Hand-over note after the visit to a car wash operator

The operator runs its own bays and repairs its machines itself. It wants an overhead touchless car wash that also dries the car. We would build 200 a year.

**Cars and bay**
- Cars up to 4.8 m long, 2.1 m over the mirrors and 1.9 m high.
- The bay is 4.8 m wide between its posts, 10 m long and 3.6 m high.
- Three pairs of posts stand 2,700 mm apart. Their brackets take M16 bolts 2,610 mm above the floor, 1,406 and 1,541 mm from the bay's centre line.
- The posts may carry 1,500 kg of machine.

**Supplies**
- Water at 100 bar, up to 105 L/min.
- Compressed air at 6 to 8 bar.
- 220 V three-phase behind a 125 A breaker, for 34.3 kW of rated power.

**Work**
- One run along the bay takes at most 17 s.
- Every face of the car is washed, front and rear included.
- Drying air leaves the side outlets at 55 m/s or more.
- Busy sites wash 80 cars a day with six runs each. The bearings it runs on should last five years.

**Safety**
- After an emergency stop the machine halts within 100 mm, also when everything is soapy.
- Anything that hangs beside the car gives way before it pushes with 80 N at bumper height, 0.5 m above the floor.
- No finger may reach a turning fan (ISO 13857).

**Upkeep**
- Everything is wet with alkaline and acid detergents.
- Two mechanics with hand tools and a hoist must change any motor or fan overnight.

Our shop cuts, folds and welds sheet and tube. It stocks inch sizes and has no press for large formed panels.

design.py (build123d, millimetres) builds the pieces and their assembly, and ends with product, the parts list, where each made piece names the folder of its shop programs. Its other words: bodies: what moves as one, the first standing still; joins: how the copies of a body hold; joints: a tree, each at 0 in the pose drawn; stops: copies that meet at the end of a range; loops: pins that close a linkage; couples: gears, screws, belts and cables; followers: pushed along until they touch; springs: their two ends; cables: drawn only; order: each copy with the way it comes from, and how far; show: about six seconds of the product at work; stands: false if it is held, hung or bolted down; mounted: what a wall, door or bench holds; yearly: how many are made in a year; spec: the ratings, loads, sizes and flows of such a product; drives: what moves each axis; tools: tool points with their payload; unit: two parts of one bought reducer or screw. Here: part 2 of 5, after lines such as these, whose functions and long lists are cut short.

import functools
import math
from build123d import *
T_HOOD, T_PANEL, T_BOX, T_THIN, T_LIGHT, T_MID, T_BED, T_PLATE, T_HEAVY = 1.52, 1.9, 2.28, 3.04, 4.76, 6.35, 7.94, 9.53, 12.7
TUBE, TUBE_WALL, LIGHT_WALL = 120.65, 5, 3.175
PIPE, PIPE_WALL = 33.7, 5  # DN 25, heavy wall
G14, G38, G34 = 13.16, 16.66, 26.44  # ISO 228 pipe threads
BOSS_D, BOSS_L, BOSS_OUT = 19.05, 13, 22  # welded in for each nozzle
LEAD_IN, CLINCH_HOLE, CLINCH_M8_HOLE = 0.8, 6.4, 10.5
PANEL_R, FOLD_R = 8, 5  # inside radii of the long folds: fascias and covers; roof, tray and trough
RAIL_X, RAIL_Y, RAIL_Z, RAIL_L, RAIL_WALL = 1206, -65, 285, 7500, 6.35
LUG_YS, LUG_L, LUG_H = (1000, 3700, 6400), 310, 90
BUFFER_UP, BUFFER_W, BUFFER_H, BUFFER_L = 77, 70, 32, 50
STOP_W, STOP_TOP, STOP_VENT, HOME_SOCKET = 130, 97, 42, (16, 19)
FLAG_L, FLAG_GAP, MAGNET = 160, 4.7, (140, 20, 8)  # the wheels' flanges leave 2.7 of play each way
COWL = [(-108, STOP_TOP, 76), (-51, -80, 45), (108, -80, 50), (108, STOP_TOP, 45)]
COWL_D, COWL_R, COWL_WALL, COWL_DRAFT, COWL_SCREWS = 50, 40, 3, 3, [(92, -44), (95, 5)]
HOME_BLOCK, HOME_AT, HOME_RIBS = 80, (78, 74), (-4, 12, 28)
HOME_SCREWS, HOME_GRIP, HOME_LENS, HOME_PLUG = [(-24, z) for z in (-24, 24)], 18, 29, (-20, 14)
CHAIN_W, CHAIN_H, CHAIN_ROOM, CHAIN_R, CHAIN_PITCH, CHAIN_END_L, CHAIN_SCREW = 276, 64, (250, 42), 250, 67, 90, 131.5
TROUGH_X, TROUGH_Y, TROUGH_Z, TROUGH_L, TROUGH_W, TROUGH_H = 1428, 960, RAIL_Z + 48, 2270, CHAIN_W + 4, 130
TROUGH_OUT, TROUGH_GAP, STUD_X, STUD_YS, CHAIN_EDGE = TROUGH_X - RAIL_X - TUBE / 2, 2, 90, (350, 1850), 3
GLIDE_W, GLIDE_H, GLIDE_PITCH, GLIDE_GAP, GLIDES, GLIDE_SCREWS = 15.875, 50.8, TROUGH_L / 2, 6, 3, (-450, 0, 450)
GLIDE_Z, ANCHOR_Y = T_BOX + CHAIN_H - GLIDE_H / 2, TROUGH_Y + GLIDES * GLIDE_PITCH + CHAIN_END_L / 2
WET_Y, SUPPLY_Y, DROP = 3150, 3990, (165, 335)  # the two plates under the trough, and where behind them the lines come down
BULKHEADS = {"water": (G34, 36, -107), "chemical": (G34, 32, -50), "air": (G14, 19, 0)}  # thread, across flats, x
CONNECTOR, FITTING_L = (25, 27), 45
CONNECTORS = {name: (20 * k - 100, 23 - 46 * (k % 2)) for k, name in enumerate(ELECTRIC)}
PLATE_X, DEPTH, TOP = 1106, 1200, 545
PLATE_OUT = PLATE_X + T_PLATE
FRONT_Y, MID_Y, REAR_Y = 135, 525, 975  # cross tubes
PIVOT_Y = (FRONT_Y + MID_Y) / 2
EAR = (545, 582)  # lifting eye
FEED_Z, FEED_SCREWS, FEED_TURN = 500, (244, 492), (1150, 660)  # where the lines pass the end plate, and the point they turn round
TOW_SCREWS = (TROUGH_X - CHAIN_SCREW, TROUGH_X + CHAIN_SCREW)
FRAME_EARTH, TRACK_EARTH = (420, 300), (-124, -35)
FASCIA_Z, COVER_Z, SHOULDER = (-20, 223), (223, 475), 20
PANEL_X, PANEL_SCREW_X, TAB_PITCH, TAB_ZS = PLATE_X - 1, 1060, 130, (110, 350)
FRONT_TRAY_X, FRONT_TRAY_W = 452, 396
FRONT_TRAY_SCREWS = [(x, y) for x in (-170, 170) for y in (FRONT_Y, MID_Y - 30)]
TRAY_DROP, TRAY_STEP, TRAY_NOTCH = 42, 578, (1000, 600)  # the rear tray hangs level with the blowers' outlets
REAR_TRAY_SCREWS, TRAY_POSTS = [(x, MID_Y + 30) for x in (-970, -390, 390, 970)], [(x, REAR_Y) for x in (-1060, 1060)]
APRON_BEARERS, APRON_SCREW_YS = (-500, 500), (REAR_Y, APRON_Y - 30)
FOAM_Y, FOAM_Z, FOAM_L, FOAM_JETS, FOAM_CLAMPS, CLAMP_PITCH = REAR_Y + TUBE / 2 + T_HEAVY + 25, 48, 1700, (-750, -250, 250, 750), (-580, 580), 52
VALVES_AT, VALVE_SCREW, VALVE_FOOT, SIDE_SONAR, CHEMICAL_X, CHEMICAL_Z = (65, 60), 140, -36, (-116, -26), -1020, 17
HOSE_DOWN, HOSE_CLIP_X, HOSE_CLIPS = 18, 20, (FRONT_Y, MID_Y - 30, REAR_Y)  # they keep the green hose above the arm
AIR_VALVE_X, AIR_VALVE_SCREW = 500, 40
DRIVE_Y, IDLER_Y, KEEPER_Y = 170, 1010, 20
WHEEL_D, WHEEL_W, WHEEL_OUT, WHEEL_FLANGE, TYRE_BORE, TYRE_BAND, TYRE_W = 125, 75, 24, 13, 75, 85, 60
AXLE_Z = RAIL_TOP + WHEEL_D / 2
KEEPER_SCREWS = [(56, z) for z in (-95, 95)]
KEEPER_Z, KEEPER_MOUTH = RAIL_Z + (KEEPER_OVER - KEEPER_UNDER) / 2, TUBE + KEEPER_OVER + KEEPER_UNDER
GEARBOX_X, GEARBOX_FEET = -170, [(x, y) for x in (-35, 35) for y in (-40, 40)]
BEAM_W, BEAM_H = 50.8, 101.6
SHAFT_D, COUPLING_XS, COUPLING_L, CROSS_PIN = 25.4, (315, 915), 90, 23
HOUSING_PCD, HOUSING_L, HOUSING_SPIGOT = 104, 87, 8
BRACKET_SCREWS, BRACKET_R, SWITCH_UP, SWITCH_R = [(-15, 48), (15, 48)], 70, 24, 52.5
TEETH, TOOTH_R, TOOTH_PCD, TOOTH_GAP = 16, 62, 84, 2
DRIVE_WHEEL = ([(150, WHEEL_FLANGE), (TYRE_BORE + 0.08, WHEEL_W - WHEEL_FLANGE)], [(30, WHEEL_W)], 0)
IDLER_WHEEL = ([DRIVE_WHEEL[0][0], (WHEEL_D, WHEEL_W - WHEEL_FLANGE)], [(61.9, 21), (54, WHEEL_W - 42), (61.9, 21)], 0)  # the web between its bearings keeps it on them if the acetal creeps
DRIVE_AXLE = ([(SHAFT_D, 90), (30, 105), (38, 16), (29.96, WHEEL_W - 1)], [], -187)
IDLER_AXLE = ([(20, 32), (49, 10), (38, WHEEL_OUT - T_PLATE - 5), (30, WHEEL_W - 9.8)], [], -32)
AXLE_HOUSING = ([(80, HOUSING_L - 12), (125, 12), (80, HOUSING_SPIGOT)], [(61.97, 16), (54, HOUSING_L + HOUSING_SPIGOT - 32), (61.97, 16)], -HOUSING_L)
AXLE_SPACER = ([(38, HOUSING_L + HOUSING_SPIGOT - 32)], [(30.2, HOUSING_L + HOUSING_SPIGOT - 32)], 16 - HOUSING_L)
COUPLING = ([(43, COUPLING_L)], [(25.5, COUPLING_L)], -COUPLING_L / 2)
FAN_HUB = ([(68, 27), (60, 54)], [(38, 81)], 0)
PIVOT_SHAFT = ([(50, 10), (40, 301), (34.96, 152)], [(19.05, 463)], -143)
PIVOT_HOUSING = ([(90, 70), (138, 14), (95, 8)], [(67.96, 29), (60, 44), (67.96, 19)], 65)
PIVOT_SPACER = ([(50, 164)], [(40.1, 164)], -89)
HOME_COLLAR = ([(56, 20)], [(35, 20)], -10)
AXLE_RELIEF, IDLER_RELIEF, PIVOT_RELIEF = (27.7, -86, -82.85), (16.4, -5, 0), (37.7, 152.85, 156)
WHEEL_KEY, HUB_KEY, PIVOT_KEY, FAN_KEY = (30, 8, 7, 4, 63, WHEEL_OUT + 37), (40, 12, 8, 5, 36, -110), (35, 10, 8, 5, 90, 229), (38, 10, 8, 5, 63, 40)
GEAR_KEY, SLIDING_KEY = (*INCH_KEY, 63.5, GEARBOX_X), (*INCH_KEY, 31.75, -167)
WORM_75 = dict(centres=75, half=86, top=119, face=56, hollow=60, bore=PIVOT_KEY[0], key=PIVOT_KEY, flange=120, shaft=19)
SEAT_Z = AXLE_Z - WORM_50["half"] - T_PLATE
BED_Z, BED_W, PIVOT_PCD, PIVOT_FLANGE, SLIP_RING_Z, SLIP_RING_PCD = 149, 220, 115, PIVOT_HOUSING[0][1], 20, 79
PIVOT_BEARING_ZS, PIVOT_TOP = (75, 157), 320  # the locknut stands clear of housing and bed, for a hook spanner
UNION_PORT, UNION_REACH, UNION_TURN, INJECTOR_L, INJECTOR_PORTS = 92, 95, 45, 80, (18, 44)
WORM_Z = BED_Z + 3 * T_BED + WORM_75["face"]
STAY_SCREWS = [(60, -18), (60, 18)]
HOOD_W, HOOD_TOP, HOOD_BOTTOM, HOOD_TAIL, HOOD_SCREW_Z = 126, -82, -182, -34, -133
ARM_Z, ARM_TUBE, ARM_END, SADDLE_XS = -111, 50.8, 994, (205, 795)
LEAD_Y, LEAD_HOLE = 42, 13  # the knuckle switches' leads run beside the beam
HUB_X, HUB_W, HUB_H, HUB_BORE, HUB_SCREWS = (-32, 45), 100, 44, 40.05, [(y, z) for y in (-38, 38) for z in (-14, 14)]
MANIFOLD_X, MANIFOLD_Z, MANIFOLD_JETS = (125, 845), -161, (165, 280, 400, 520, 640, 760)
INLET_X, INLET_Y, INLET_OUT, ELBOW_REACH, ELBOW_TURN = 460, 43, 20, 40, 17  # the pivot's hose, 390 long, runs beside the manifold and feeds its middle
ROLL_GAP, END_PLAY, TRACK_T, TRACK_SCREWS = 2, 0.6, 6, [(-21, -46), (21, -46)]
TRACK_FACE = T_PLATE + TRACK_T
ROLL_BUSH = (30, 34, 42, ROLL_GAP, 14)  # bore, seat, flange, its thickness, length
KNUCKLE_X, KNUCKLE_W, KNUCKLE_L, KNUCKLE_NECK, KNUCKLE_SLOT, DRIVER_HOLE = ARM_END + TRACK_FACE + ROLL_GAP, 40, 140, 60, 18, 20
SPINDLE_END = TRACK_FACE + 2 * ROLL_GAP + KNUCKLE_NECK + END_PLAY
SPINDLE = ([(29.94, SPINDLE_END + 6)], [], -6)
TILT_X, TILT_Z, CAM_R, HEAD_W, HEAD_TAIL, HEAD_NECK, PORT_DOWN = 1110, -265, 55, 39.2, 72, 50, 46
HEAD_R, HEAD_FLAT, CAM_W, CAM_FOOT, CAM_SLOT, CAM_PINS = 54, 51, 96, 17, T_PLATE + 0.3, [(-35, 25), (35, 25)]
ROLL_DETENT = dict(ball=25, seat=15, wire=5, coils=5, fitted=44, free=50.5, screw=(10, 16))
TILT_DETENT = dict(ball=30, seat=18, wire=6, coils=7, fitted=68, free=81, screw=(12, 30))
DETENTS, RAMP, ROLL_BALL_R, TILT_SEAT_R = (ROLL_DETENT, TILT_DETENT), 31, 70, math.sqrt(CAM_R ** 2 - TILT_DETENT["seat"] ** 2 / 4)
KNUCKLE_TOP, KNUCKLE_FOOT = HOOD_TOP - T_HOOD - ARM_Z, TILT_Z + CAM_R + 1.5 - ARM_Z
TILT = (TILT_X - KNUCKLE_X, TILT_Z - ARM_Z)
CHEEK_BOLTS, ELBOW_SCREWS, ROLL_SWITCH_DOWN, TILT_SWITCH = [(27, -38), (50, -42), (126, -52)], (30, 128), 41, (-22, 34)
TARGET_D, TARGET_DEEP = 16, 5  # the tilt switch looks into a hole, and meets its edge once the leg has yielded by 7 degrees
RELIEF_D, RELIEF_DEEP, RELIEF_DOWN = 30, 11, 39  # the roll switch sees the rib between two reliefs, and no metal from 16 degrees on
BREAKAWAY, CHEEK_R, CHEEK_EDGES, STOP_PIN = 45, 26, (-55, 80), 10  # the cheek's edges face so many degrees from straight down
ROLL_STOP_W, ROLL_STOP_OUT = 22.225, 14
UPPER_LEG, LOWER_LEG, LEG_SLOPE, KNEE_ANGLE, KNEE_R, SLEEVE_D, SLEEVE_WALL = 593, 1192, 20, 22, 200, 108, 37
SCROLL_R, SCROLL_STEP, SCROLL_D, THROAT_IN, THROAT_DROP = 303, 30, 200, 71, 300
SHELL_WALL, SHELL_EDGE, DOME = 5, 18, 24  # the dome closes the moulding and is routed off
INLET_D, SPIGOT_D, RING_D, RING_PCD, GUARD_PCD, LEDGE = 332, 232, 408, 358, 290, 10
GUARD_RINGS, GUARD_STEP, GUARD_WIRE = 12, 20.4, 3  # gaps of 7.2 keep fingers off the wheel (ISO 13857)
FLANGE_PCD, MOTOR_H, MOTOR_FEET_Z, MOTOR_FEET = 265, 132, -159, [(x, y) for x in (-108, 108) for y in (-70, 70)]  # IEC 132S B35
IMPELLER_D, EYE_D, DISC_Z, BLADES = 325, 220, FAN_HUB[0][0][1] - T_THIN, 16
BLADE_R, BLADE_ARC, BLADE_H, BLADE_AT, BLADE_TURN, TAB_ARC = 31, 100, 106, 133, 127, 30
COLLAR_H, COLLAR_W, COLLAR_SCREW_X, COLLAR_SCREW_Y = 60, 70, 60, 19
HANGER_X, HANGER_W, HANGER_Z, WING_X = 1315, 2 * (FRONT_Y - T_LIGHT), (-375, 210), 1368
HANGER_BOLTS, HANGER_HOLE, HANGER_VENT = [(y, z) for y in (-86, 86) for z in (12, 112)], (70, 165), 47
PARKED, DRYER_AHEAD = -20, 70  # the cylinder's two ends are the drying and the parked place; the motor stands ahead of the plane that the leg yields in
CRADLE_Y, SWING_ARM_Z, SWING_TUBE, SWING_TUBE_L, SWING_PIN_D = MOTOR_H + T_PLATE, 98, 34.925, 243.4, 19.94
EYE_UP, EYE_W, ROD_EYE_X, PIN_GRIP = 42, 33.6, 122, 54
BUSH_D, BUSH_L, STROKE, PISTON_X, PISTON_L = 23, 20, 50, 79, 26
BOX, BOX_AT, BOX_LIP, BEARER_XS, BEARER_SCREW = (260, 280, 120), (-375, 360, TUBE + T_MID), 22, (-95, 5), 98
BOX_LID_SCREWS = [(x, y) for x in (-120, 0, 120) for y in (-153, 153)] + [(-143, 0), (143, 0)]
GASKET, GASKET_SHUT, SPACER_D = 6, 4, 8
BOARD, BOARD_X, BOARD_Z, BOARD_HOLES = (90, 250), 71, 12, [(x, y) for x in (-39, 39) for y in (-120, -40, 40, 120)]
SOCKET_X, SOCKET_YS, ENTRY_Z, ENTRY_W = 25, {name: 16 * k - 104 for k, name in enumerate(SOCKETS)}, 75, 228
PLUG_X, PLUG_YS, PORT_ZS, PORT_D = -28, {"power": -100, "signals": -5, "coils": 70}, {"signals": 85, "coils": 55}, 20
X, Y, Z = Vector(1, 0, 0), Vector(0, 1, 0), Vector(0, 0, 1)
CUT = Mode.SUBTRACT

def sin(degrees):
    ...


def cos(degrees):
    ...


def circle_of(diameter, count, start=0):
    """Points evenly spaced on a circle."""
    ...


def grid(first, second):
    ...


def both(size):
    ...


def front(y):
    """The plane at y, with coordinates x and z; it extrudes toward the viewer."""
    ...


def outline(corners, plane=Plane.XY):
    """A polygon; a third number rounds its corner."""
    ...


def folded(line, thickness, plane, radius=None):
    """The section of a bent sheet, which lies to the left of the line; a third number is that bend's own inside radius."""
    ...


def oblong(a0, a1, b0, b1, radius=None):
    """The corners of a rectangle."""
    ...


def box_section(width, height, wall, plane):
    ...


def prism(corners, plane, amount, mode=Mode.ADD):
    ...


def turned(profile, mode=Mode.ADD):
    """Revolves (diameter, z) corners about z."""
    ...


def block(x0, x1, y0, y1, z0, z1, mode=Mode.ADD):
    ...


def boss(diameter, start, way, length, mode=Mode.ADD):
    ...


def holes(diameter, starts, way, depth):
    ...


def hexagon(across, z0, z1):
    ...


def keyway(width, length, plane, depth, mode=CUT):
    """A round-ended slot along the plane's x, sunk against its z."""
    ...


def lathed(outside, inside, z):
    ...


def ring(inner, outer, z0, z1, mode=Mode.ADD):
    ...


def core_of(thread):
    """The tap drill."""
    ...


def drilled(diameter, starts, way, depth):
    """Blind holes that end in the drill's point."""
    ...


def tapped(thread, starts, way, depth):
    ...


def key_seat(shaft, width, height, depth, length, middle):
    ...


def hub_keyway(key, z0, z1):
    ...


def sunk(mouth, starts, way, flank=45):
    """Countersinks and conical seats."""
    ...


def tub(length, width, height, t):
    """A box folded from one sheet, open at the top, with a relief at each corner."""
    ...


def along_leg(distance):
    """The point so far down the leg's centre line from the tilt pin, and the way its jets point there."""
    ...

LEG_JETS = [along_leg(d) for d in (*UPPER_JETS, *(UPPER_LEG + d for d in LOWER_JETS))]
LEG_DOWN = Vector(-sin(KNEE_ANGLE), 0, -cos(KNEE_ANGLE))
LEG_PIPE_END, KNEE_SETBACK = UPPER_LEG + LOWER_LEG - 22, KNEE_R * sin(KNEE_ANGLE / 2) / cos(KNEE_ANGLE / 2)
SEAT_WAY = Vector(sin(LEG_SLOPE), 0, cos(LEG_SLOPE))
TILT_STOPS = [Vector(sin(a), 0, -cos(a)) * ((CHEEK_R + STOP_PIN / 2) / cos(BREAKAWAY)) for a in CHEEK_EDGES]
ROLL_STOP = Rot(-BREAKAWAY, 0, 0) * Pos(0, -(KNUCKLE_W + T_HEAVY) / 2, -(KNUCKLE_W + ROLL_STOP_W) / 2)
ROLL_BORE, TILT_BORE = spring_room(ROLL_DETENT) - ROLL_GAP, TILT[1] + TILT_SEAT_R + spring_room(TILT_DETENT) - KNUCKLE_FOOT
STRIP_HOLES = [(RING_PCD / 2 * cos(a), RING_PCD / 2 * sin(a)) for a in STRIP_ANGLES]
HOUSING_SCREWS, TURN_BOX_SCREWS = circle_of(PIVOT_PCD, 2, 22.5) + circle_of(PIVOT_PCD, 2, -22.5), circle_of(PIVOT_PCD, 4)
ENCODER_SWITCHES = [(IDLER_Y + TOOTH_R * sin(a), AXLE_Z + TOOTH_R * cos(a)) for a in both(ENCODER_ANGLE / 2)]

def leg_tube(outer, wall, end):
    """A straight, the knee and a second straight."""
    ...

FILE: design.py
def make_guard():
    """Twelve wire rings, welded onto eight spokes; every other spoke ends in an eye."""
    eyes = circle_of(GUARD_PCD, 4, 22.5)
    with BuildPart() as guard:
        boss(24, (0, 0), Z, 3.4)
        for k, (x, y) in enumerate(circle_of(14, 8, 22.5)):
            boss(GUARD_WIRE, (x, y, 1.7), Vector(x, y).normalized(), 129 if k % 2 else 134)
        with Locations((0, 0, 4)):
            for k in range(GUARD_RINGS):
                Torus(GUARD_STEP * (k + 2) / 2, GUARD_WIRE / 2)
        for eye in eyes:
            boss(13, eye, Z, 3.4)
        holes(5.5, eyes, Z, 4)
    return guard.part


def make_collar():
    """Half of the collar that joins duct and scroll from inside."""
    half = (SCROLL_R - THROAT_IN) / 2 - SHELL_WALL - 1.5
    with BuildPart() as collar:
        extrude(folded([(-half, 80), (-half, 0), (half, 0), (half, 80)], T_BOX, Plane.XZ, 12), COLLAR_W / 2, both=True)
        holes(CLINCH_M8_HOLE, grid(both(COLLAR_SCREW_X), both(COLLAR_SCREW_Y)), Z, T_BOX)
    return collar.part


def make_outlet():
    """Narrows a top blower's throat to about three quarters of the area of a duct's slots, and keeps hands out"""
    half = SCROLL_D / 2 - SHELL_WALL
    with BuildPart() as outlet:
        extrude(folded([(40, half), (-5, half), (-5, -half), (40, -half)], T_BOX, Plane.YZ), 97, both=True)
        with BuildSketch(Plane.XZ):
            with GridLocations(26.5, 0, 7, 1):
                SlotOverall(120, 19, rotation=90)
        extrude(amount=5, mode=CUT)
        holes(CLINCH_M8_HOLE, [(x, COLLAR_SCREW_Y, -half) for x in both(COLLAR_SCREW_X)], Z, 2 * half)
    return outlet.part


def make_nut_strip():
    """Takes two of the inlet ring's screws inside the scroll"""
    with BuildPart() as strip:
        revolve(outline(oblong(INLET_D / 2 + 1, RING_PCD / 2 + 10, 0, T_PLATE), Plane.XZ.rotated((0, 0, -10))), Axis.Z, 65)
        holes(8, circle_of(RING_PCD, 8)[:2], Z, T_PLATE)
        holes(4, STRIP_HOLES, Z, T_PLATE)
    return strip.part


def make_back_disc():
    with BuildPart() as disc:
        ring(230.5, 372, 0, T_THIN)
        holes(14, circle_of(FLANGE_PCD, 4, 45), Z, T_THIN)
    return disc.part


def make_clamp_ring():
    """Clamps the scroll's back to the motor's flange from inside"""
    with BuildPart() as clamp:
        ring(234, 296, 0, T_HEAVY)
        holes(12, circle_of(FLANGE_PCD, 4, 45), Z, T_HEAVY)
    return clamp.part


def make_fan_hub():
    with BuildPart() as hub:
        lathed(*FAN_HUB)
        hub_keyway(FAN_KEY, 0, FAN_HUB[1][0][1])
    return hub.part


def vane_arc(start, arc, height, grown=0):
    """A stretch of a vane's curve, thicker on each side by grown."""
    axis = Axis((0, BLADE_R + T_BOX, 0), Z)
    with BuildPart() as stretch:
        revolve(outline(oblong(-grown, T_BOX + grown, *both(height / 2)), Plane.YZ).rotate(axis, start), axis, arc)
    return stretch.part


def vane_seat(k):
    return Rot(0, 0, 360 * k / BLADES) * Pos(BLADE_AT, 0) * Rot(0, 0, BLADE_TURN) * Pos(0, -BLADE_R - T_BOX)


def make_fan_plate(bore, thickness):
    """Its slots place the vanes by their tabs; it is turned over for the other hand."""
    slot = vane_arc((BLADE_ARC - TAB_ARC) / 2 - 0.2, TAB_ARC + 0.4, thickness, 0.1)
    with BuildPart() as plate:
        ring(bore, IMPELLER_D, *both(thickness / 2))
        with Locations([vane_seat(k) for k in range(BLADES)]):
            add(slot, mode=CUT)
    return plate.part


def make_fan_disc():
    return make_fan_plate(FAN_HUB[0][1][0] + 0.05, T_THIN)


def make_fan_shroud():
    return make_fan_plate(EYE_D, T_BOX)


def make_fan_blade():
    with BuildPart() as blade:
        add(vane_arc(0, BLADE_ARC, BLADE_H))
        add(vane_arc((BLADE_ARC - TAB_ARC) / 2, TAB_ARC, BLADE_H + 2 * T_BOX))
    return blade.part


def make_balance_clip():
    """It straddles a vane's inner edge, so that the wheel's speed presses it home"""
    with BuildPart() as clip:
        add(vane_arc(BLADE_ARC - 24, 25.5, 10, 0.8))
        add(vane_arc(0, BLADE_ARC, BLADE_H), mode=CUT)
    return clip.part


# ---------------------------------------------------------------- hangers and cradles
def make_outrigger():
    with BuildPart() as tube:
        extrude(box_section(TUBE, TUBE, TUBE_WALL, Plane.YZ), HANGER_X - PLATE_OUT - T_PLATE)
    return tube.part


def make_hanger_foot():
    with BuildPart() as foot:
        prism(oblong(-106, 106, -10, 134, 10), Plane.YZ, T_PLATE)
        holes(13.5, [(0, y, z) for y, z in HANGER_BOLTS], X, T_PLATE)
        holes(40, [(0, 0, TUBE / 2)], X, T_PLATE)
    return foot.part


def make_cradle_plate():
    with BuildPart() as plate:
        prism(oblong(-140, 165, -DRYER_AHEAD - 92, 118, 12), Plane.XY.offset(-T_PLATE / 2), T_PLATE)
        holes(11, [(x, y - DRYER_AHEAD, -T_PLATE / 2) for x, y in MOTOR_FEET], Z, T_PLATE)
    return plate.part


def make_swing_tube():
    with BuildPart() as tube:
        ring(SWING_TUBE - 2 * T_MID, SWING_TUBE, *both(SWING_TUBE_L / 2))
        for s in both(1):
            holes(BUSH_D, [(0, 0, s * SWING_TUBE_L / 2)], Z * -s, BUSH_L + 5)
    return tube.part


def make_swing_pin():
    half = HANGER_W / 2
    with BuildPart() as pin:
        boss(SWING_PIN_D, (0, 0, -half), Z, HANGER_W)
        for s in both(1):
            tapped(8, [(0, 0, s * half)], Z * -s, 20)
    return pin.part


def make_cylinder_lug():
    with BuildPart() as lug:
        prism([(-28, -EYE_UP), (28, -EYE_UP), (20, 20, 17), (-20, 20, 17)], Plane.XY.offset(-T_PLATE / 2), T_PLATE)
        holes(16, [(0, 0, -T_PLATE)], Z, 2 * T_PLATE)
    return lug.part


# ---------------------------------------------------------------- track
def make_rail():
    """Two lengths, butt welded, make one side of the track."""
    with BuildPart() as rail:
        extrude(box_section(TUBE, TUBE, RAIL_WALL, Plane.XZ), RAIL_L / 2, dir=Y)
    return rail.part


def stop_holes(vent):
    """For the buffer's bolt; and the zinc bath's drain and vent, which on the left rail then passes the home switch's lead."""
    for diameter, z in ((13.5, BUFFER_UP), (14, -STOP_VENT), (vent, STOP_VENT)):
        holes(diameter, [(0, 0, z)], -Y, T_PLATE)


def make_rail_stop():
    half = [(STOP_W / 2, -TUBE / 2, 4), (STOP_W / 2, STOP_W / 2, 6), (BUFFER_W / 2, STOP_W / 2, 6), (BUFFER_W / 2, STOP_TOP, 6)]
    with BuildPart() as stop:
        prism([(s * x, z, r) for s in both(1) for x, z, r in half[::s]], Plane.XZ, T_PLATE)
        stop_holes(HOME_SOCKET[0])
    return stop.part


def make_home_stop():
    """The left rail's front stop is also the cowl's back, with an ear for the home switch, which looks past it."""
    (x, z), half = HOME_AT, HOME_BLOCK / 2
    with BuildPart() as stop:
        prism([*COWL[:3], (COWL[2][0], z - half, 4), (x + 10, z - half, 6), (x + 10, z + half, 6), (x - half, z + half, 6), (x - half, STOP_TOP, 5)], Plane.XZ, T_PLATE)
        stop_holes(LEAD_HOLE)
        holes(5, [(x + a, 0, z + b) for a, b in HOME_SCREWS], -Y, T_PLATE)
        holes(4.8, [(a, 0, b) for a, b in COWL_SCREWS], -Y, T_PLATE)
    return stop.part


def make_trough_bracket():
    """Welded to the rail; its slots let each length of the trough be set in line."""
    with BuildPart() as bracket:
        prism([(-TROUGH_OUT, -50), (STUD_X + 25, -28, 10), (STUD_X + 25, 28, 10), (-TROUGH_OUT, 50)], Plane.XY, -T_PLATE)
        for x in both(STUD_X):
            keyway(10, 22, Plane((x, 0, 0), x_dir=Y, z_dir=Z), T_PLATE)
    return bracket.part


def make_rail_lug():
    with BuildPart() as lug:
        prism([(0, -LUG_H / 2), (LUG_L, -LUG_H / 2, 10), (LUG_L, LUG_H / 2, 4), (0, LUG_H / 2)], front(T_PLATE / 2), T_PLATE)
        holes(17.5, [(x, -T_PLATE, 0) for x in (LUG_L - 170, LUG_L - 35)], Y, 2 * T_PLATE)  # M16 into the bay's brackets
    return lug.part


def make_rail_flag():
    """Frames a magnet, whose switch is blind to the rail's steel. Two on the right rail are the limits; the one on the left slows the carriage for the last 150 to its home."""
    with BuildPart() as flag:
        prism(oblong(*both(FLAG_L / 2), -21, 21, 4), Plane.XY, T_PLATE)
        prism(oblong(*both(MAGNET[0] / 2 + 3), *both(MAGNET[1] / 2 + 3), 3), Plane.XY, T_PLATE, CUT)
    return flag.part


def make_magnet():
    with BuildPart() as magnet:
        Box(*MAGNET, align=(Align.CENTER, Align.CENTER, Align.MIN))
    return magnet.part


def make_trough(feed=False):
    """One of three lengths; its walls guide both runs of the chain. The middle one takes the chain's fixed end, and lets the lines out."""
    half, start = TROUGH_W / 2 + T_BOX, TROUGH_Y + TROUGH_L
    with BuildPart() as trough:
        extrude(folded([(-half, TROUGH_H), (-half, 0), (half, 0), (half, TROUGH_H)], T_BOX, Plane.XZ, FOLD_R), TROUGH_L - TROUGH_GAP, dir=Y)
        with BuildSketch(Plane.YZ):
            with Locations([((k + 0.5) * GLIDE_PITCH + y, GLIDE_Z) for k in (0, 1) for y in GLIDE_SCREWS]):
                SlotOverall(11, 6.6)
        extrude(amount=half, both=True, mode=CUT)
        holes(20, [(0, y) for y in (500, TROUGH_L - 500)], Z, T_BOX)  # drains
        holes(6, grid(both(STUD_X), STUD_YS), Z, T_BOX)  # for flush studs, which leave the floor smooth
        if feed:
            holes(6.6, grid(both(CHAIN_SCREW), [ANCHOR_Y - start]), Z, T_BOX)
            for y, xs in ((WET_Y, (-127, 0)), (SUPPLY_Y, both(127))):
                prism(oblong(*xs, *(y - start + drop for drop in DROP), 8), Plane.XY, T_BOX, CUT)
    return trough.part


def make_glide_bar():
    """Ahead of the fixed end the chain's upper run slides on these, level with the top of the lower run."""
    half, top = (GLIDE_PITCH - GLIDE_GAP) / 2, GLIDE_H / 2
    with BuildPart() as bar:
        block(*both(half), *both(GLIDE_W / 2), *both(top))
        holes(6, [(x, -GLIDE_W / 2, 0) for x in GLIDE_SCREWS], Y, GLIDE_W)
    return bar.part


def make_port_plate(ports):
    """Welded to the rail under the trough, and tapped at each (thread, x, z)."""
    half, low, high = TROUGH_W / 2, RAIL_Z - TROUGH_Z, LUG_H / 2
    with BuildPart() as plate:
        prism([(-TROUGH_OUT, low), (half, low, 8), (half, high, 8), (-TROUGH_OUT, high)], front(T_PLATE), T_PLATE)
        for thread, x, z in ports:
            holes(thread, [(x, 0, z)], Y, T_PLATE)
    return plate.part


def make_connector_plate():
    return make_port_plate([(8, *TRACK_EARTH), *((CONNECTOR[0], *place) for place in CONNECTORS.values())])


def make_bulkhead_plate():
    return make_port_plate([(thread, x, 0) for thread, _, x in BULKHEADS.values()])


def make_energy_chain():
    outer, inner = CHAIN_R + CHAIN_H / 2, CHAIN_R - CHAIN_H / 2
    bar = (CHAIN_H - CHAIN_ROOM[1]) / 2 - 1
    with BuildPart() as chain:
        with BuildSketch(Plane.YZ):
            Circle(outer)
            Circle(inner, mode=CUT)
            split(bisect_by=Plane.YZ)
            with Locations(grid([-CHAIN_PITCH / 2], both(CHAIN_R))):
                Rectangle(CHAIN_PITCH, CHAIN_H)
        extrude(amount=CHAIN_W / 2, both=True)
        chamfer(chain.faces().filter_by(Axis.X).edges(), CHAIN_EDGE)
        block(*both(CHAIN_ROOM[0] / 2), *both(outer), *both(outer), CUT)
        with BuildSketch(Plane.YZ):
            for rise in both((CHAIN_ROOM[1] + bar) / 2):
                with PolarLocations(CHAIN_R + rise, 13, -90, 180, endpoint=True):
                    Rectangle(bar, 24)
        extrude(amount=CHAIN_ROOM[0] / 2, both=True)
    return chain.part


def make_chain_end():
    with BuildPart() as end:
        Box(CHAIN_W, CHAIN_END_L, CHAIN_H)
        chamfer(end.edges().filter_by(Axis.Y), CHAIN_EDGE)
        Box(CHAIN_ROOM[0], CHAIN_END_L, CHAIN_ROOM[1], mode=CUT)
        holes(6, [(x, -CHAIN_END_L / 2, 0) for x in both(CHAIN_SCREW)], Y, 16)
        holes(6, [(x, 0, -CHAIN_H / 2) for x in both(CHAIN_SCREW)], Z, 16)
    return end.part


# ---------------------------------------------------------------- bridge behind the covers
def make_end_plate():
    near, far, (ear_y, ear_z) = 5, DEPTH - 5, EAR
    with BuildPart() as plate:
        prism([(near, -10), (far, -10), (far, 450), (far - SHOULDER, 475), (far - 90, TOP - 2, 20), (ear_y + 75, TOP - 2, 10), (ear_y + 30, ear_z + 42, 25), (ear_y - 30, ear_z + 42, 25),
               (ear_y - 75, TOP - 2, 10), (near + SHOULDER, TOP - 2, 5), (near + SHOULDER, 475), (near, 450)], Plane.YZ, T_PLATE)
        for window in (oblong(265, 440, 30, 205, 25), oblong(620, 880, 40, 205, 25), oblong(520, 900, 370, 480, 25), oblong(FEED_SCREWS[0] + 14, FEED_SCREWS[1] - 14, FEED_Z - 20, FEED_Z + 20, 15)):
            prism(window, Plane.YZ, T_PLATE, CUT)
        for diameter, places in (
                (80.4, [(DRIVE_Y, AXLE_Z)]), (20.4, [(IDLER_Y, AXLE_Z)]), (40, [EAR]),
                (8, [(DRIVE_Y + y, AXLE_Z + z) for y, z in circle_of(HOUSING_PCD, 4, 45)] + [(y, FEED_Z) for y in FEED_SCREWS] + [FRAME_EARTH]),
                (11, [(DEPTH / 2 + s * (DEPTH / 2 - KEEPER_Y - y), KEEPER_Z + z) for s in both(1) for y, z in KEEPER_SCREWS]),
                (13.5, [(FRONT_Y + y, z) for y, z in HANGER_BOLTS]), (12.5, [(PIVOT_Y, RAIL_Z), *ENCODER_SWITCHES]),
                (25, [(y, TUBE / 2) for y in (FRONT_Y, MID_Y, REAR_Y)] + [(DRIVE_Y, SEAT_Z - BEAM_H / 2)])):
            holes(diameter, [(0, y, z) for y, z in places], X, T_PLATE)
    return plate.part


def make_cross_tube(y):
    screws = [(s * FRONT_TRAY_X + a, b) for s in both(1) for a, b in FRONT_TRAY_SCREWS] + REAR_TRAY_SCREWS + TRAY_POSTS + grid([CHEMICAL_X + HOSE_CLIP_X], HOSE_CLIPS)
    with BuildPart() as tube:
        extrude(box_section(TUBE, TUBE, TUBE_WALL, Plane.YZ), PLATE_X, both=True)
        holes(5, [(a, b - y, -TUBE / 2) for a, b in screws if abs(b - y) < TUBE / 2], Z, TUBE_WALL)
        if y == MID_Y:
            holes(5, [(AIR_VALVE_X + x, -TUBE / 2, 0) for x in both(AIR_VALVE_SCREW)], Y, TUBE_WALL)
    return tube.part


def make_drive_beam():
    with BuildPart() as beam:
        extrude(box_section(BEAM_W, BEAM_H, TUBE_WALL, Plane.YZ), PLATE_X, both=True)
    return beam.part


def make_gearbox_seat():
    with BuildPart() as seat:
        prism(oblong(-50, 50, -58, 58, 8), Plane.XY, T_PLATE)
        holes(9.6, GEARBOX_FEET, Z, T_PLATE)
    return seat.part


def make_pivot_bed():
    half, top = (MID_Y - FRONT_Y - TUBE) / 2, BED_Z + T_BED
    with BuildPart() as bed:
        extrude(folded([(half, 70), (half, top), (-half, top), (-half, 70)], T_BED, Plane.YZ, 12), BED_W / 2, both=True)
        holes(95.3, [(0, 0, top)], -Z, T_BED)
        holes(9, [(x, y, top) for x, y in TURN_BOX_SCREWS], -Z, T_BED)
        holes(8, [(x, y, top) for x, y in HOUSING_SCREWS], -Z, T_BED)
    return bed.part


def make_motor_pad():
    with BuildPart() as pad:
        prism(oblong(-135, 135, -92, 92, 12), Plane.XY, T_PLATE)
        holes(11, MOTOR_FEET, Z, T_PLATE)
    return pad.part


def make_box_bearer():
    with BuildPart() as bearer:
        prism(oblong(-25, 25, FRONT_Y - BOX_AT[1] + 20, MID_Y - BOX_AT[1] - 20, 5), Plane.XY, T_MID)
        holes(6, [(0, y) for y in both(BEARER_SCREW)], Z, T_MID)
    return bearer.part


def make_tab(heights):
    reach = PLATE_X - PANEL_SCREW_X
    with BuildPart() as tab:
        prism([(reach, heights[0] - 15), (reach, heights[-1] + 15), (-15, heights[-1] + 15, 6), (-15, heights[0] - 15, 6)], front(T_MID / 2), T_MID)
        holes(6, [(0, -T_MID, z) for z in heights], Y, 2 * T_MID)
    return tab.part


def make_keeper():
    """Hooks round the rail, and meets the buffer with its upper prong."""
    reach = RAIL_X - PLATE_OUT + 28
    with BuildPart() as keeper:
        extrude(folded([(0, 95), (0, 0), (reach, 0)], T_HEAVY, Plane.XY, 28), 122, both=True)
        prism(oblong(-20, reach + 20, *both(KEEPER_MOUTH / 2), 5), front(44), 54, CUT)
        holes(11, [(0, y, z) for y, z in KEEPER_SCREWS], X, T_HEAVY)
    return keeper.part


def make_spray_pipe(length, jets, inlet=None):
    with BuildPart() as pipe:
        boss(PIPE, (0, 0, 0), X, length)
        holes(PIPE - 2 * PIPE_WALL, [(0, 0, 0)], X, length)
        holes(G34, [(0, 0, 0), (length - 18, 0, 0)], X, 18)
        holes(BOSS_D, [(x, 0, 0) for x in jets], -Z, PIPE)
        if inlet:
            holes(BOSS_D, [(inlet, 0, 0)], Y, PIPE)
    return pipe.part


def make_nozzle_boss():
    with BuildPart() as part:
        ring(G14, BOSS_D, -BOSS_L, 0)
    return part.part


def make_tray_bearer():
    """Reaches from the rear tube out under the fascia, and keeps the tray's apron clear of the turning arm"""
    (near, far), low, nose = APRON_SCREW_YS, -TRAY_DROP, FASCIA_Z[0] - 3
    with BuildPart() as bearer:
        prism([(near - 45, low, 3), (far + 15, low, 3), (far + 15, nose, 3), (DEPTH - 40, nose, 20), (near + 45, 0), (near - 45, 0)], Plane.YZ.offset(-T_PLATE / 2), T_PLATE)
        holes(5, [(0, y, low) for y in APRON_SCREW_YS], Z, 10)
    return bearer.part


def make_clip_pad():
    with BuildPart() as pad:
        prism(oblong(-17, 17, -36, 36, 4), front(T_HEAVY), T_HEAVY)
        holes(6, [(0, 0, z) for z in both(CLAMP_PITCH / 2)], Y, T_HEAVY)
    return pad.part


def make_tow_arm():
    """Reaches over the trough's wall, and pulls the moving end of the energy chain."""
    far, low, high = TOW_SCREWS[1] + 16, FEED_Z - CHAIN_H / 2, FEED_Z + 36
    with BuildPart() as arm:
        prism([(PLATE_OUT, FEED_Z - 100), (TROUGH_X - TROUGH_W / 2 - 25, low, 30), (far, low, 10), (far, high, 10), (PLATE_OUT, high)], front(T_PLATE), T_PLATE)
        prism(oblong(*(TROUGH_X + x for x in both(CHAIN_ROOM[0] / 2 - 1)), FEED_Z - 19, FEED_Z + 19, 12), front(T_PLATE), T_PLATE, CUT)
        holes(6.6, [(x, 0, FEED_Z) for x in TOW_SCREWS], Y, T_PLATE)
    return arm.part


def make_foam_bar():
    return make_spray_pipe(FOAM_L, [x + FOAM_L / 2 for x in FOAM_JETS])


# ---------------------------------------------------------------- travel drive
def make_drive_wheel():
    with BuildPart() as wheel:
        lathed(*DRIVE_WHEEL)
        hub_keyway(WHEEL_KEY, 0, WHEEL_W)
    return wheel.part


def make_idler_wheel():
    with BuildPart() as wheel:
        lathed(*IDLER_WHEEL)
        tapped(5, circle_of(TOOTH_PCD, 4), Z, 15)
    return wheel.part


def make_drive_axle():
    with BuildPart() as axle:
        lathed(*DRIVE_AXLE)
        ring(AXLE_RELIEF[0], 31, *AXLE_RELIEF[1:], CUT)
        key_seat(*WHEEL_KEY)
        tapped(12, [(0, 0, WHEEL_OUT + WHEEL_W - 1)], -Z, 26)
        key_seat(*SLIDING_KEY)
    return axle.part


def make_idler_axle():
    with BuildPart() as axle:
        lathed(*IDLER_AXLE)
        ring(IDLER_RELIEF[0], 21, *IDLER_RELIEF[1:], CUT)
        tapped(12, [(0, 0, axle.part.bounding_box().max.Z)], -Z, 26)
    return axle.part


def make_axle_housing():
    with BuildPart() as housing:
        lathed(*AXLE_HOUSING)
        holes(9, circle_of(HOUSING_PCD, 4, 45), -Z, 12)
    return housing.part


def make_axle_spacer():
    with BuildPart() as spacer:
        lathed(*AXLE_SPACER)
    return spacer.part


def make_line_shaft(between, key=None):
    """A shaft between two couplings whose middles are so far apart."""
    with BuildPart() as shaft:
        Cylinder(SHAFT_D / 2, between - 2)
        holes(8, [(-20, 0, z) for z in both(between / 2 - CROSS_PIN)], X, 40)
        if key:
            key_seat(*key)
    return shaft.part


def make_centre_shaft():
    return make_line_shaft(2 * COUPLING_XS[0], GEAR_KEY)


def make_half_shaft():
    return make_line_shaft(COUPLING_XS[1] - COUPLING_XS[0])


def make_coupling():
    with BuildPart() as coupling:
        lathed(*COUPLING)
        holes(8, [(-30, 0, z) for z in both(CROSS_PIN)], X, 60)
    return coupling.part


def make_sliding_coupling():
    """Pinned to the half shaft; the axle's key floats in it by 3 each way, whatever the welded frame's width."""
    with BuildPart() as coupling:
        lathed(*COUPLING)
        hub_keyway(SLIDING_KEY, *both(COUPLING_L / 2))
        holes(8, [(0, -30, -CROSS_PIN)], Y, 60)
    return coupling.part


def make_tooth_disc():
    """Rides on an idler, which carries no torque and so doesn't slip; its teeth count the carriage's way."""
    with BuildPart() as disc:
        with BuildSketch():
            Circle(TOOTH_R + 8)
            Circle(33, mode=CUT)
            with PolarLocations(TOOTH_R, TEETH):
                Rectangle(20, 14, mode=CUT)
        extrude(amount=-T_THIN)
        holes(5.3, circle_of(TOOTH_PCD, 4), -Z, T_THIN)
    return disc.part


def make_switch_bracket():
    with BuildPart() as bracket:
        extrude(folded([(38, 0), (BRACKET_R, 0), (BRACKET_R, SWITCH_UP + 14)], T_THIN, Plane.YZ), 24, both=True)
        holes(6.6, BRACKET_SCREWS, Z, T_THIN)
        holes(12.5, [(0, BRACKET_R, SWITCH_UP)], -Y, T_THIN)
    return bracket.part


# ---------------------------------------------------------------- pivot
def make_pivot_shaft():
    """The water runs down its bore from the rotary union to the arm."""
    with BuildPart() as shaft:
        lathed(*PIVOT_SHAFT)
        ring(PIVOT_RELIEF[0], 41, *PIVOT_RELIEF[1:], CUT)
        key_seat(*HUB_KEY)
        key_seat(*PIVOT_KEY)
        tapped(G34, [(0, 0, PIVOT_TOP)], -Z, 18)
        tapped(G34, [(0, 0, PIVOT_SHAFT[2])], Z, 18)
    return shaft.part


def make_pivot_housing():
    with BuildPart() as housing:
        lathed(*PIVOT_HOUSING)
        holes(9, [(x, y, BED_Z) for x, y in HOUSING_SCREWS + TURN_BOX_SCREWS], -Z, PIVOT_FLANGE[1])
        tapped(4, [(x, y, PIVOT_HOUSING[2]) for x, y in circle_of(SLIP_RING_PCD, 2, 90)], Z, 10)
    return housing.part


def make_gearbox_ring():
    """Two of them lift the gearbox over the locknut; they are laid on once the bearings are set."""
    with BuildPart() as spacer:
        ring(95.3, PIVOT_FLANGE[0], 0, T_BED)
        holes(9, HOUSING_SCREWS + TURN_BOX_SCREWS, Z, T_BED)
    return spacer.part


def make_pivot_spacer():
    with BuildPart() as spacer:
        lathed(*PIVOT_SPACER)
    return spacer.part


def make_home_collar():
    with BuildPart() as collar:
        lathed(*HOME_COLLAR)
        holes(8, [(0, 0, 0)], Y, 30)
    return collar.part


def make_union_stay():
    """A fork that keeps the union's body from turning with the shaft."""
    port = PIVOT_TOP + UNION_PORT - WORM_Z - WORM_75["face"]
    with BuildPart() as stay:
        extrude(folded([(48, 0), (82, 0), (82, port + 15)], T_THIN, Plane.XZ), 30, both=True)
        holes(6.6, STAY_SCREWS, Z, T_THIN)
        prism(oblong(-18.5, 18.5, port - 20, port + 40, 18), Plane.YZ, 90, CUT)
    return stay.part


# ---------------------------------------------------------------- spray arm
def arm_hub_outline():
    return outline([(HUB_X[0], -HUB_W / 2, 30), (HUB_X[1], -HUB_W / 2), (HUB_X[1], HUB_W / 2), (HUB_X[0], HUB_W / 2, 30)])


def make_arm_hub():
    """Its bore passes over the shaft's bearing seats."""
    with BuildPart() as hub:
        extrude(arm_hub_outline(), HUB_H / 2, both=True)
        holes(HUB_BORE, [(0, 0, -HUB_H / 2)], Z, HUB_H)
        hub_keyway(HUB_KEY, *both(HUB_H / 2))
        tapped(8, [(HUB_X[1], y, z) for y, z in HUB_SCREWS], -X, 20)
    return hub.part


def make_arm_flange():
    with BuildPart() as flange:
        prism(oblong(*both(HUB_W / 2), *both(ARM_TUBE / 2)), Plane.YZ, T_HEAVY)
        holes(9, [(0, y, z) for y, z in HUB_SCREWS] + [(0, 0, 0)], X, T_HEAVY)
    return flange.part


def make_arm_beam():
    with BuildPart() as beam:
        extrude(box_section(ARM_TUBE, ARM_TUBE, LIGHT_WALL, Plane.YZ), ARM_END - HUB_X[1] - T_HEAVY)
    return beam.part


def make_saddle():
    half = HOOD_W / 2 - T_HOOD
    with BuildPart() as saddle:
        prism([(s * y, z, r) for s in both(1) for y, z, r in [(28, -75, 20), (28, -34, 10), (half, -34, 4), (half, 15, 4)][::s]], Plane.YZ.offset(-T_PLATE / 2), T_PLATE)
        prism(oblong(*both(ARM_TUBE / 2 + 0.1), -ARM_TUBE / 2, 30, 5), Plane.YZ.offset(-T_PLATE), 2 * T_PLATE, CUT)
        holes(PIPE + 0.2, [(-T_PLATE, 0, MANIFOLD_Z - ARM_Z)], X, 2 * T_PLATE)
        holes(LEAD_HOLE, [(-T_PLATE, y, 0) for y in both(LEAD_Y)], X, 2 * T_PLATE)
        for s in both(1):
            tapped(5, [(0, s * half, HOOD_SCREW_Z - ARM_Z)], Y * -s, 11)
    return saddle.part

def make_detent_plate():
    """Closes the beam, and carries spindle, stop and the roll ball's track"""
    with BuildPart() as plate:
        prism([(-60, 12, 8), (-60, -62, 8), (-22, -90, 30), (22, -90, 30), (60, -62, 8), (60, -43, 4), (30, -28, 6), (30, 26, 4), (-45, 26, 8)], Plane.YZ, T_PLATE)
        with Locations(ROLL_STOP):
            Box(3 * T_PLATE, T_HEAVY + 0.3, ROLL_STOP_W + 0.3, mode=CUT)
        holes(30.2, [(0, 0, 0)], X, T_PLATE)
        holes(12, [(0, 0, -ROLL_SWITCH_DOWN)], X, T_PLATE)
        holes(6, [(0, y, z) for y, z in TRACK_SCREWS], X, T_PLATE)
    return plate.part


def make_roll_stop():
    """The knuckle meets its face at one end of the roll and its edge at the other"""
    with BuildPart() as stop:
        block(0, TRACK_FACE + ROLL_STOP_OUT, *both(T_HEAVY / 2), *both(ROLL_STOP_W / 2))
    return stop.part


def make_roll_seat(stock=0):
    """A hardened plate: the roll ball's seat, and its track from stop to stop. stock is what is ground off each face"""
    with BuildPart() as seat:
        prism([(s * y, z, r) for s in both(1) for y, z, r in [(22, -88, 30), (59, -62, 8), (59, -43, 4), (24, -25, 8), (24, 23, 22)][::s]], Plane.YZ.offset(stock), -TRACK_T - 2 * stock)
        for diameter, places in ((30.2, [(0, 0)]), (14, [(0, -ROLL_SWITCH_DOWN)]), (6.6, TRACK_SCREWS)):
            holes(diameter, [(stock, y, z) for y, z in places], -X, T_MID)
        if not stock:
            sunk(SUNK_HEADS[6][0], [(0, y, z) for y, z in TRACK_SCREWS], -X)
            sunk(ROLL_DETENT["seat"], [(0, 0, -ROLL_BALL_R)], -X, RAMP)
    return seat.part


def make_tilt_seat(stock=0):
    """A hardened cam: the tilt ball's seat, and its track from stop to stop. stock is what is ground off its rim"""
    with BuildPart() as cam:
        with BuildSketch(Plane.XZ):
            Circle(CAM_R + stock)
            add(outline(oblong(*both(CAM_W / 2), CAM_FOOT, 2 * CAM_R, 3)), mode=Mode.INTERSECT)
        extrude(amount=T_PLATE / 2, both=True)
        if not stock:
            holes(6, [(x, -T_PLATE, z) for x, z in CAM_PINS], Y, 2 * T_PLATE)
            sunk(TILT_DETENT["seat"], [(0, 0, TILT_SEAT_R)], -Z, RAMP)
    return cam.part


def make_spring_cap(detent):
    """A set screw behind it loads the spring once the joint is together, and frees it for service"""
    with BuildPart() as cap:
        boss(detent["ball"], (0, 0), Z, T_LIGHT)
    return cap.part


def make_spring(detent):
    with BuildPart() as spring:
        ring(detent["ball"] - 2 * detent["wire"], detent["ball"], 0, detent["fitted"])
    return spring.part


def make_spindle():
    with BuildPart() as spindle:
        lathed(*SPINDLE)
        tapped(12, [(0, 0, SPINDLE_END)], -Z, 26)
    return spindle.part


def make_manifold():
    return make_spray_pipe(MANIFOLD_X[1] - MANIFOLD_X[0], [x - MANIFOLD_X[0] for x in MANIFOLD_JETS], INLET_X - MANIFOLD_X[0])


def knuckle_outline():
    far = KNUCKLE_NECK + KNUCKLE_SLOT
    return outline([(0, KNUCKLE_FOOT), (KNUCKLE_L, KNUCKLE_FOOT, 6), (KNUCKLE_L, KNUCKLE_TOP, 6), (far, KNUCKLE_TOP, 2), (far, -31, 8.5), (KNUCKLE_NECK, -31, 8.5),
                    (KNUCKLE_NECK, KNUCKLE_TOP), (0, KNUCKLE_TOP)], Plane.XZ)


def make_knuckle():
    """Rolls on the spindle and houses the detent springs, so that the leg yields when it meets a car"""
    with BuildPart() as knuckle:
        extrude(knuckle_outline(), KNUCKLE_W / 2, both=True)
        holes(ROLL_BUSH[1], [(0, 0, 0)], X, KNUCKLE_NECK)
        holes(DRIVER_HOLE, [(0, 0, 0)], X, KNUCKLE_L)
        holes(ROLL_DETENT["ball"] + 0.5, [(0, 0, -ROLL_BALL_R)], X, ROLL_BORE)
        holes(TILT_DETENT["ball"] + 0.5, [(TILT[0], 0, KNUCKLE_FOOT)], Z, TILT_BORE)
        holes(ROLL_DETENT["screw"][0], [(0, 0, -ROLL_BALL_R)], X, TILT[0])
        holes(ROLL_DETENT["screw"][0] + 1, [(TILT[0], 0, -ROLL_BALL_R)], X, KNUCKLE_L)
        holes(TILT_DETENT["screw"][0], [(TILT[0], 0, 0)], Z, KNUCKLE_TOP)
        holes(RELIEF_D, [(0, y, -RELIEF_DOWN) for y in both(KNUCKLE_W / 2)], X, RELIEF_DEEP)
        holes(8.2, [(x, -KNUCKLE_W, z) for x, z in CHEEK_BOLTS], Y, 2 * KNUCKLE_W)
        holes(5, [(ELBOW_SCREWS[0], 0, 0)], Z, KNUCKLE_TOP)
        tapped(5, [(ELBOW_SCREWS[1], 0, KNUCKLE_TOP)], -Z, 10)
    return knuckle.part


def make_cheek():
    (x, z), middle = TILT, sum(CHEEK_EDGES) / 2
    nose = CHEEK_R / cos(CHEEK_EDGES[1] - middle)
    left, right = ((edge, z + ((edge - x) * sin(a) - CHEEK_R) / cos(a), 15) for edge, a in zip((ROLL_STOP_OUT, KNUCKLE_L), CHEEK_EDGES))
    with BuildPart() as cheek:
        prism([(ROLL_STOP_OUT, -24, 6), left, (x + nose * sin(middle), z - nose * cos(middle), CHEEK_R), right, (KNUCKLE_L, -24, 6)], front(T_MID / 2), T_MID)
        holes(8.3, [(a, -T_MID, b) for a, b in CHEEK_BOLTS], Y, 2 * T_MID)
        holes(16, [(x, -T_MID, z)], Y, 2 * T_MID)
        holes(12, [(x + TILT_SWITCH[0], -T_MID, z + TILT_SWITCH[1])], Y, 2 * T_MID)
    return cheek.part


def leg_head_outline():
    with BuildSketch(Plane.XZ) as sketch:
        Circle(HEAD_R)
        Rectangle(HEAD_NECK, HEAD_TAIL, align=(Align.CENTER, Align.MAX))
        fillet(sketch.vertices().group_by(Axis.Y)[1], 12)
        with PolarLocations(HEAD_FLAT, 1, 90 - LEG_SLOPE):
            Rectangle(HEAD_R, HEAD_R, align=(Align.MIN, Align.CENTER), mode=CUT)
    return sketch.sketch


def make_leg_head():
    """Its slot holds the tilt ball's cam; the water turns in it from the hose into the leg."""
    target = Vector(TILT_SWITCH[0], -HEAD_W / 2, TILT_SWITCH[1]).rotate(Axis.Y, LEG_SLOPE)
    with BuildPart() as head:
        extrude(leg_head_outline(), HEAD_W / 2, both=True)
        holes(18, [(0, -HEAD_W, 0)], Y, 2 * HEAD_W)
        prism(oblong(*both(CAM_SLOT / 2), *both(CAM_R)), Plane(SEAT_WAY * CAM_FOOT, x_dir=Y, z_dir=SEAT_WAY), CAM_R, CUT)
        holes(6, [Vector(x, -HEAD_W, z).rotate(Axis.Y, LEG_SLOPE) for x, z in CAM_PINS], Y, 2 * HEAD_W)
        drilled(TARGET_D, [target], Y, TARGET_DEEP)
        holes(STOP_PIN - 0.03, [p.rotate(Axis.Y, LEG_SLOPE) - Y * HEAD_W for p in TILT_STOPS], Y, 2 * HEAD_W)
        drilled(18, [(0, 0, -HEAD_TAIL)], Z, HEAD_TAIL - PORT_DOWN)
        holes(G38, [(0, HEAD_W / 2, -PORT_DOWN)], -Y, 12)
        drilled(core_of(G38), [(0, HEAD_W / 2, -PORT_DOWN)], -Y, 25)
    return head.part


def make_leg_pipe():
    with BuildPart() as pipe:
        leg_tube(PIPE, PIPE_WALL, LEG_PIPE_END)
        holes(G34, [along_leg(LEG_PIPE_END)[0]], -LEG_DOWN, 18)
        for point, way in LEG_JETS:
            holes(BOSS_D, [point], way, PIPE)
    return pipe.part


# ---------------------------------------------------------------- control box
def make_control_box():
    """Its corners and their reliefs are welded shut with the flange, and drawn open"""
    length, width, _ = BOX
    with BuildPart() as box:
        tub(*BOX, T_BOX)
        holes(6.6, grid(BEARER_XS, both(BEARER_SCREW)), Z, T_BOX)
        holes(4.2, [(BOARD_X + x, y) for x, y in BOARD_HOLES], Z, T_BOX)
        holes(PORT_D, [(BOARD_X + PLUG_X, width / 2, z) for z in PORT_ZS.values()], -Y, T_BOX)
        block(length / 2 - T_BOX, length / 2, *both(ENTRY_W / 2), ENTRY_Z - 8, ENTRY_Z + 8, CUT)
    return box.part


def box_rim(hole, window=True):
    length, width, _ = BOX
    with BuildSketch() as sketch:
        RectangleRounded(length + 2 * BOX_LIP, width + 2 * BOX_LIP, 12)
        with Locations(BOX_LID_SCREWS):
            Circle(hole / 2, mode=CUT)
        if window:
            RectangleRounded(length - 10, width - 10, 4, mode=CUT)
    return sketch.sketch


def make_box_flange():
    with BuildPart() as flange:
        extrude(box_rim(5), T_MID)
    return flange.part


def make_box_gasket():
    """Closed-cell foam; the cover squeezes it by a third, down to the spacers."""
    with BuildPart() as gasket:
        extrude(box_rim(SPACER_D), GASKET)
    return gasket.part


def make_box_cover():
    with BuildPart() as cover:
        extrude(box_rim(5.8, window=False), T_PANEL)
    return cover.part


def make_sensor_board():
    with BuildPart() as board:
        prism(oblong(*both(BOARD[0] / 2), *both(BOARD[1] / 2)), Plane.XY, 1.6)
        holes(3.2, BOARD_HOLES, Z, 1.6)
    return board.part


# ---------------------------------------------------------------- standard parts
HEXAGONS = {6: (10, 4, 5.2), 8: (13, 5.3, 6.8), 10: (16, 6.4, 8.4), 12: (18, 7.5, 10.8), 20: (30, 12.5, 18)}  # across flats, head, nut
BUTTONS = {3: (5.7, 1.65, 2), 5: (9.5, 2.75, 3), 6: (10.5, 3.3, 4), 8: (14, 4.4, 5)}  # head, its height, key
CAPS = {4: (7, 3), 5: (8.5, 4), 6: (10, 5), 8: (13, 6), 10: (16, 8), 12: (18, 10)}  # head, key
SUNK_HEADS = {4: (8.96, 2.5), 6: (13.44, 4)}  # ISO 10642: head, key


@functools.cache
def make_bolt(d, length):
    with BuildPart() as bolt:
        hexagon(HEXAGONS[d][0], 0, HEXAGONS[d][1])
        boss(d, (0, 0), -Z, length)
    return bolt.part


@functools.cache
def make_button_screw(d, length):
    head, height, key = BUTTONS[d]
    with BuildPart() as screw:
        turned([(0, -length), (d, -length), (d, 0), (head, 0), (head, 0.15 * height), (0.85 * head, 0.55 * height), (0.48 * head, height), (0, height)])
        prism(circle_of(key / cos(30), 6), Plane.XY.offset(height), -0.6 * height, CUT)
    return screw.part


@functools.cache
def make_cap_screw(d, length):
    head, key = CAPS[d]
    with BuildPart() as screw:
        turned([(0, -length), (d, -length), (d, 0), (head, 0), (head, d), (0, d)])
        prism(circle_of(key / cos(30), 6), Plane.XY.offset(d), -0.55 * d, CUT)
    return screw.part


@functools.cache
def make_sunk_screw(d, length):
    head, key = SUNK_HEADS[d]
    with BuildPart() as screw:
        turned([(0, -length), (d, -length), (d, (d - head) / 2), (head, 0), (0, 0)])
        prism(circle_of(key / cos(30), 6), Plane.XY, -0.4 * d, CUT)
    return screw.part


def make_tapping_screw(length):
    with BuildPart() as screw:
        turned([(0, -length), (4.2, -length), (4.2, 0), (8, 0), (8, 3.1, 2), (0, 3.1)])
        with Locations((0, 0, 3.1)), PolarLocations(0, 2, angular_range=180):
            Box(4, 0.9, 4, mode=CUT)
    return screw.part


def make_set_screw(d, length):
    with BuildPart() as screw:
        boss(d, (0, 0), -Z, length)
        prism(circle_of(d / 2 / cos(30), 6), Plane.XY, -d / 2, CUT)
    return screw.part


def make_nut(d, across=None, height=None):
    with BuildPart() as nut:
        hexagon(across or HEXAGONS[d][0], 0, height or HEXAGONS[d][2])
        holes(d, [(0, 0)], Z, height or HEXAGONS[d][2])
    return nut.part


def make_stop_nut(d):
    """With a nylon insert."""
    across, _, height = HEXAGONS[d]
    with BuildPart() as nut:
        hexagon(across, 0, height)
        boss(0.87 * across, (0, 0, height), Z, 0.3 * d)
        holes(d, [(0, 0)], Z, 2 * height)
    return nut.part


def make_clinch_nut(d=5, hole=CLINCH_HOLE, shank=0.9, body=8.7, height=2):
    with BuildPart() as nut:
        turned([(d, -shank), (hole, -shank), (hole, 0), (body, 0), (body, height), (d, height)])
    return nut.part


def make_stud(d, length):
    """Its head is pressed flush into the sheet."""
    with BuildPart() as stud:
        boss(d, (0, 0), Z, length)
    return stud.part


def make_ring(inner, outer, width):
    """Washers, spacers, seals, plain bushes, bearing rings and spring pins."""
    with BuildPart() as part:
        ring(inner, outer, 0, width)
    return part.part


def make_taper_ring(seat, play):
    """The cone of a 32008 with its rollers, or with play its cup."""
    start = 4.5 if play else 0
    with BuildPart() as part:
        turned([(seat, start), (59 + play - 8 * start / 19, start), (51 + play, 19), (seat, 19)])
    return part.part


def make_locknut(d, outer, width):
    with BuildPart() as nut:
        turned([(d, 0), (outer - 8, 0), (outer, 2), (outer, width), (d, width)])
        with PolarLocations(outer / 2, 4):
            Box(5, 6, 3 * width, mode=CUT)
    return nut.part


def make_key(shaft, width, height, depth, length, middle):
    with BuildPart() as key:
        keyway(width, length, Plane.XY.offset(height), height, Mode.ADD)
    return key.part


def make_flanged_bush(bore, seat, flange, thickness, length):
    with BuildPart() as bush:
        turned([(bore, -length), (seat + 0.05, -length), (seat + 0.05, 0), (flange, 0), (flange, thickness), (bore, thickness)])
    return bush.part


def make_clevis_pin():
    with BuildPart() as pin:
        lathed([(25, 4.5), (15.94, PIN_GRIP + 6)], [], -4.5)
        ring(12, 17, PIN_GRIP, PIN_GRIP + 1.35, CUT)
    return pin.part


def make_dowel(d, length):
    with BuildPart() as dowel:
        lathed([(d, length)], [], 0)
    return dowel.part


def make_e_clip():
    with BuildPart() as clip:
        ring(12, 23, 0, 1.3)
        block(0, 12, -5.1, 5.1, 0, 1.3, CUT)
    return clip.part


def make_ball(detent):
    with BuildPart() as ball:
        Sphere(detent["ball"] / 2)
    return ball.part
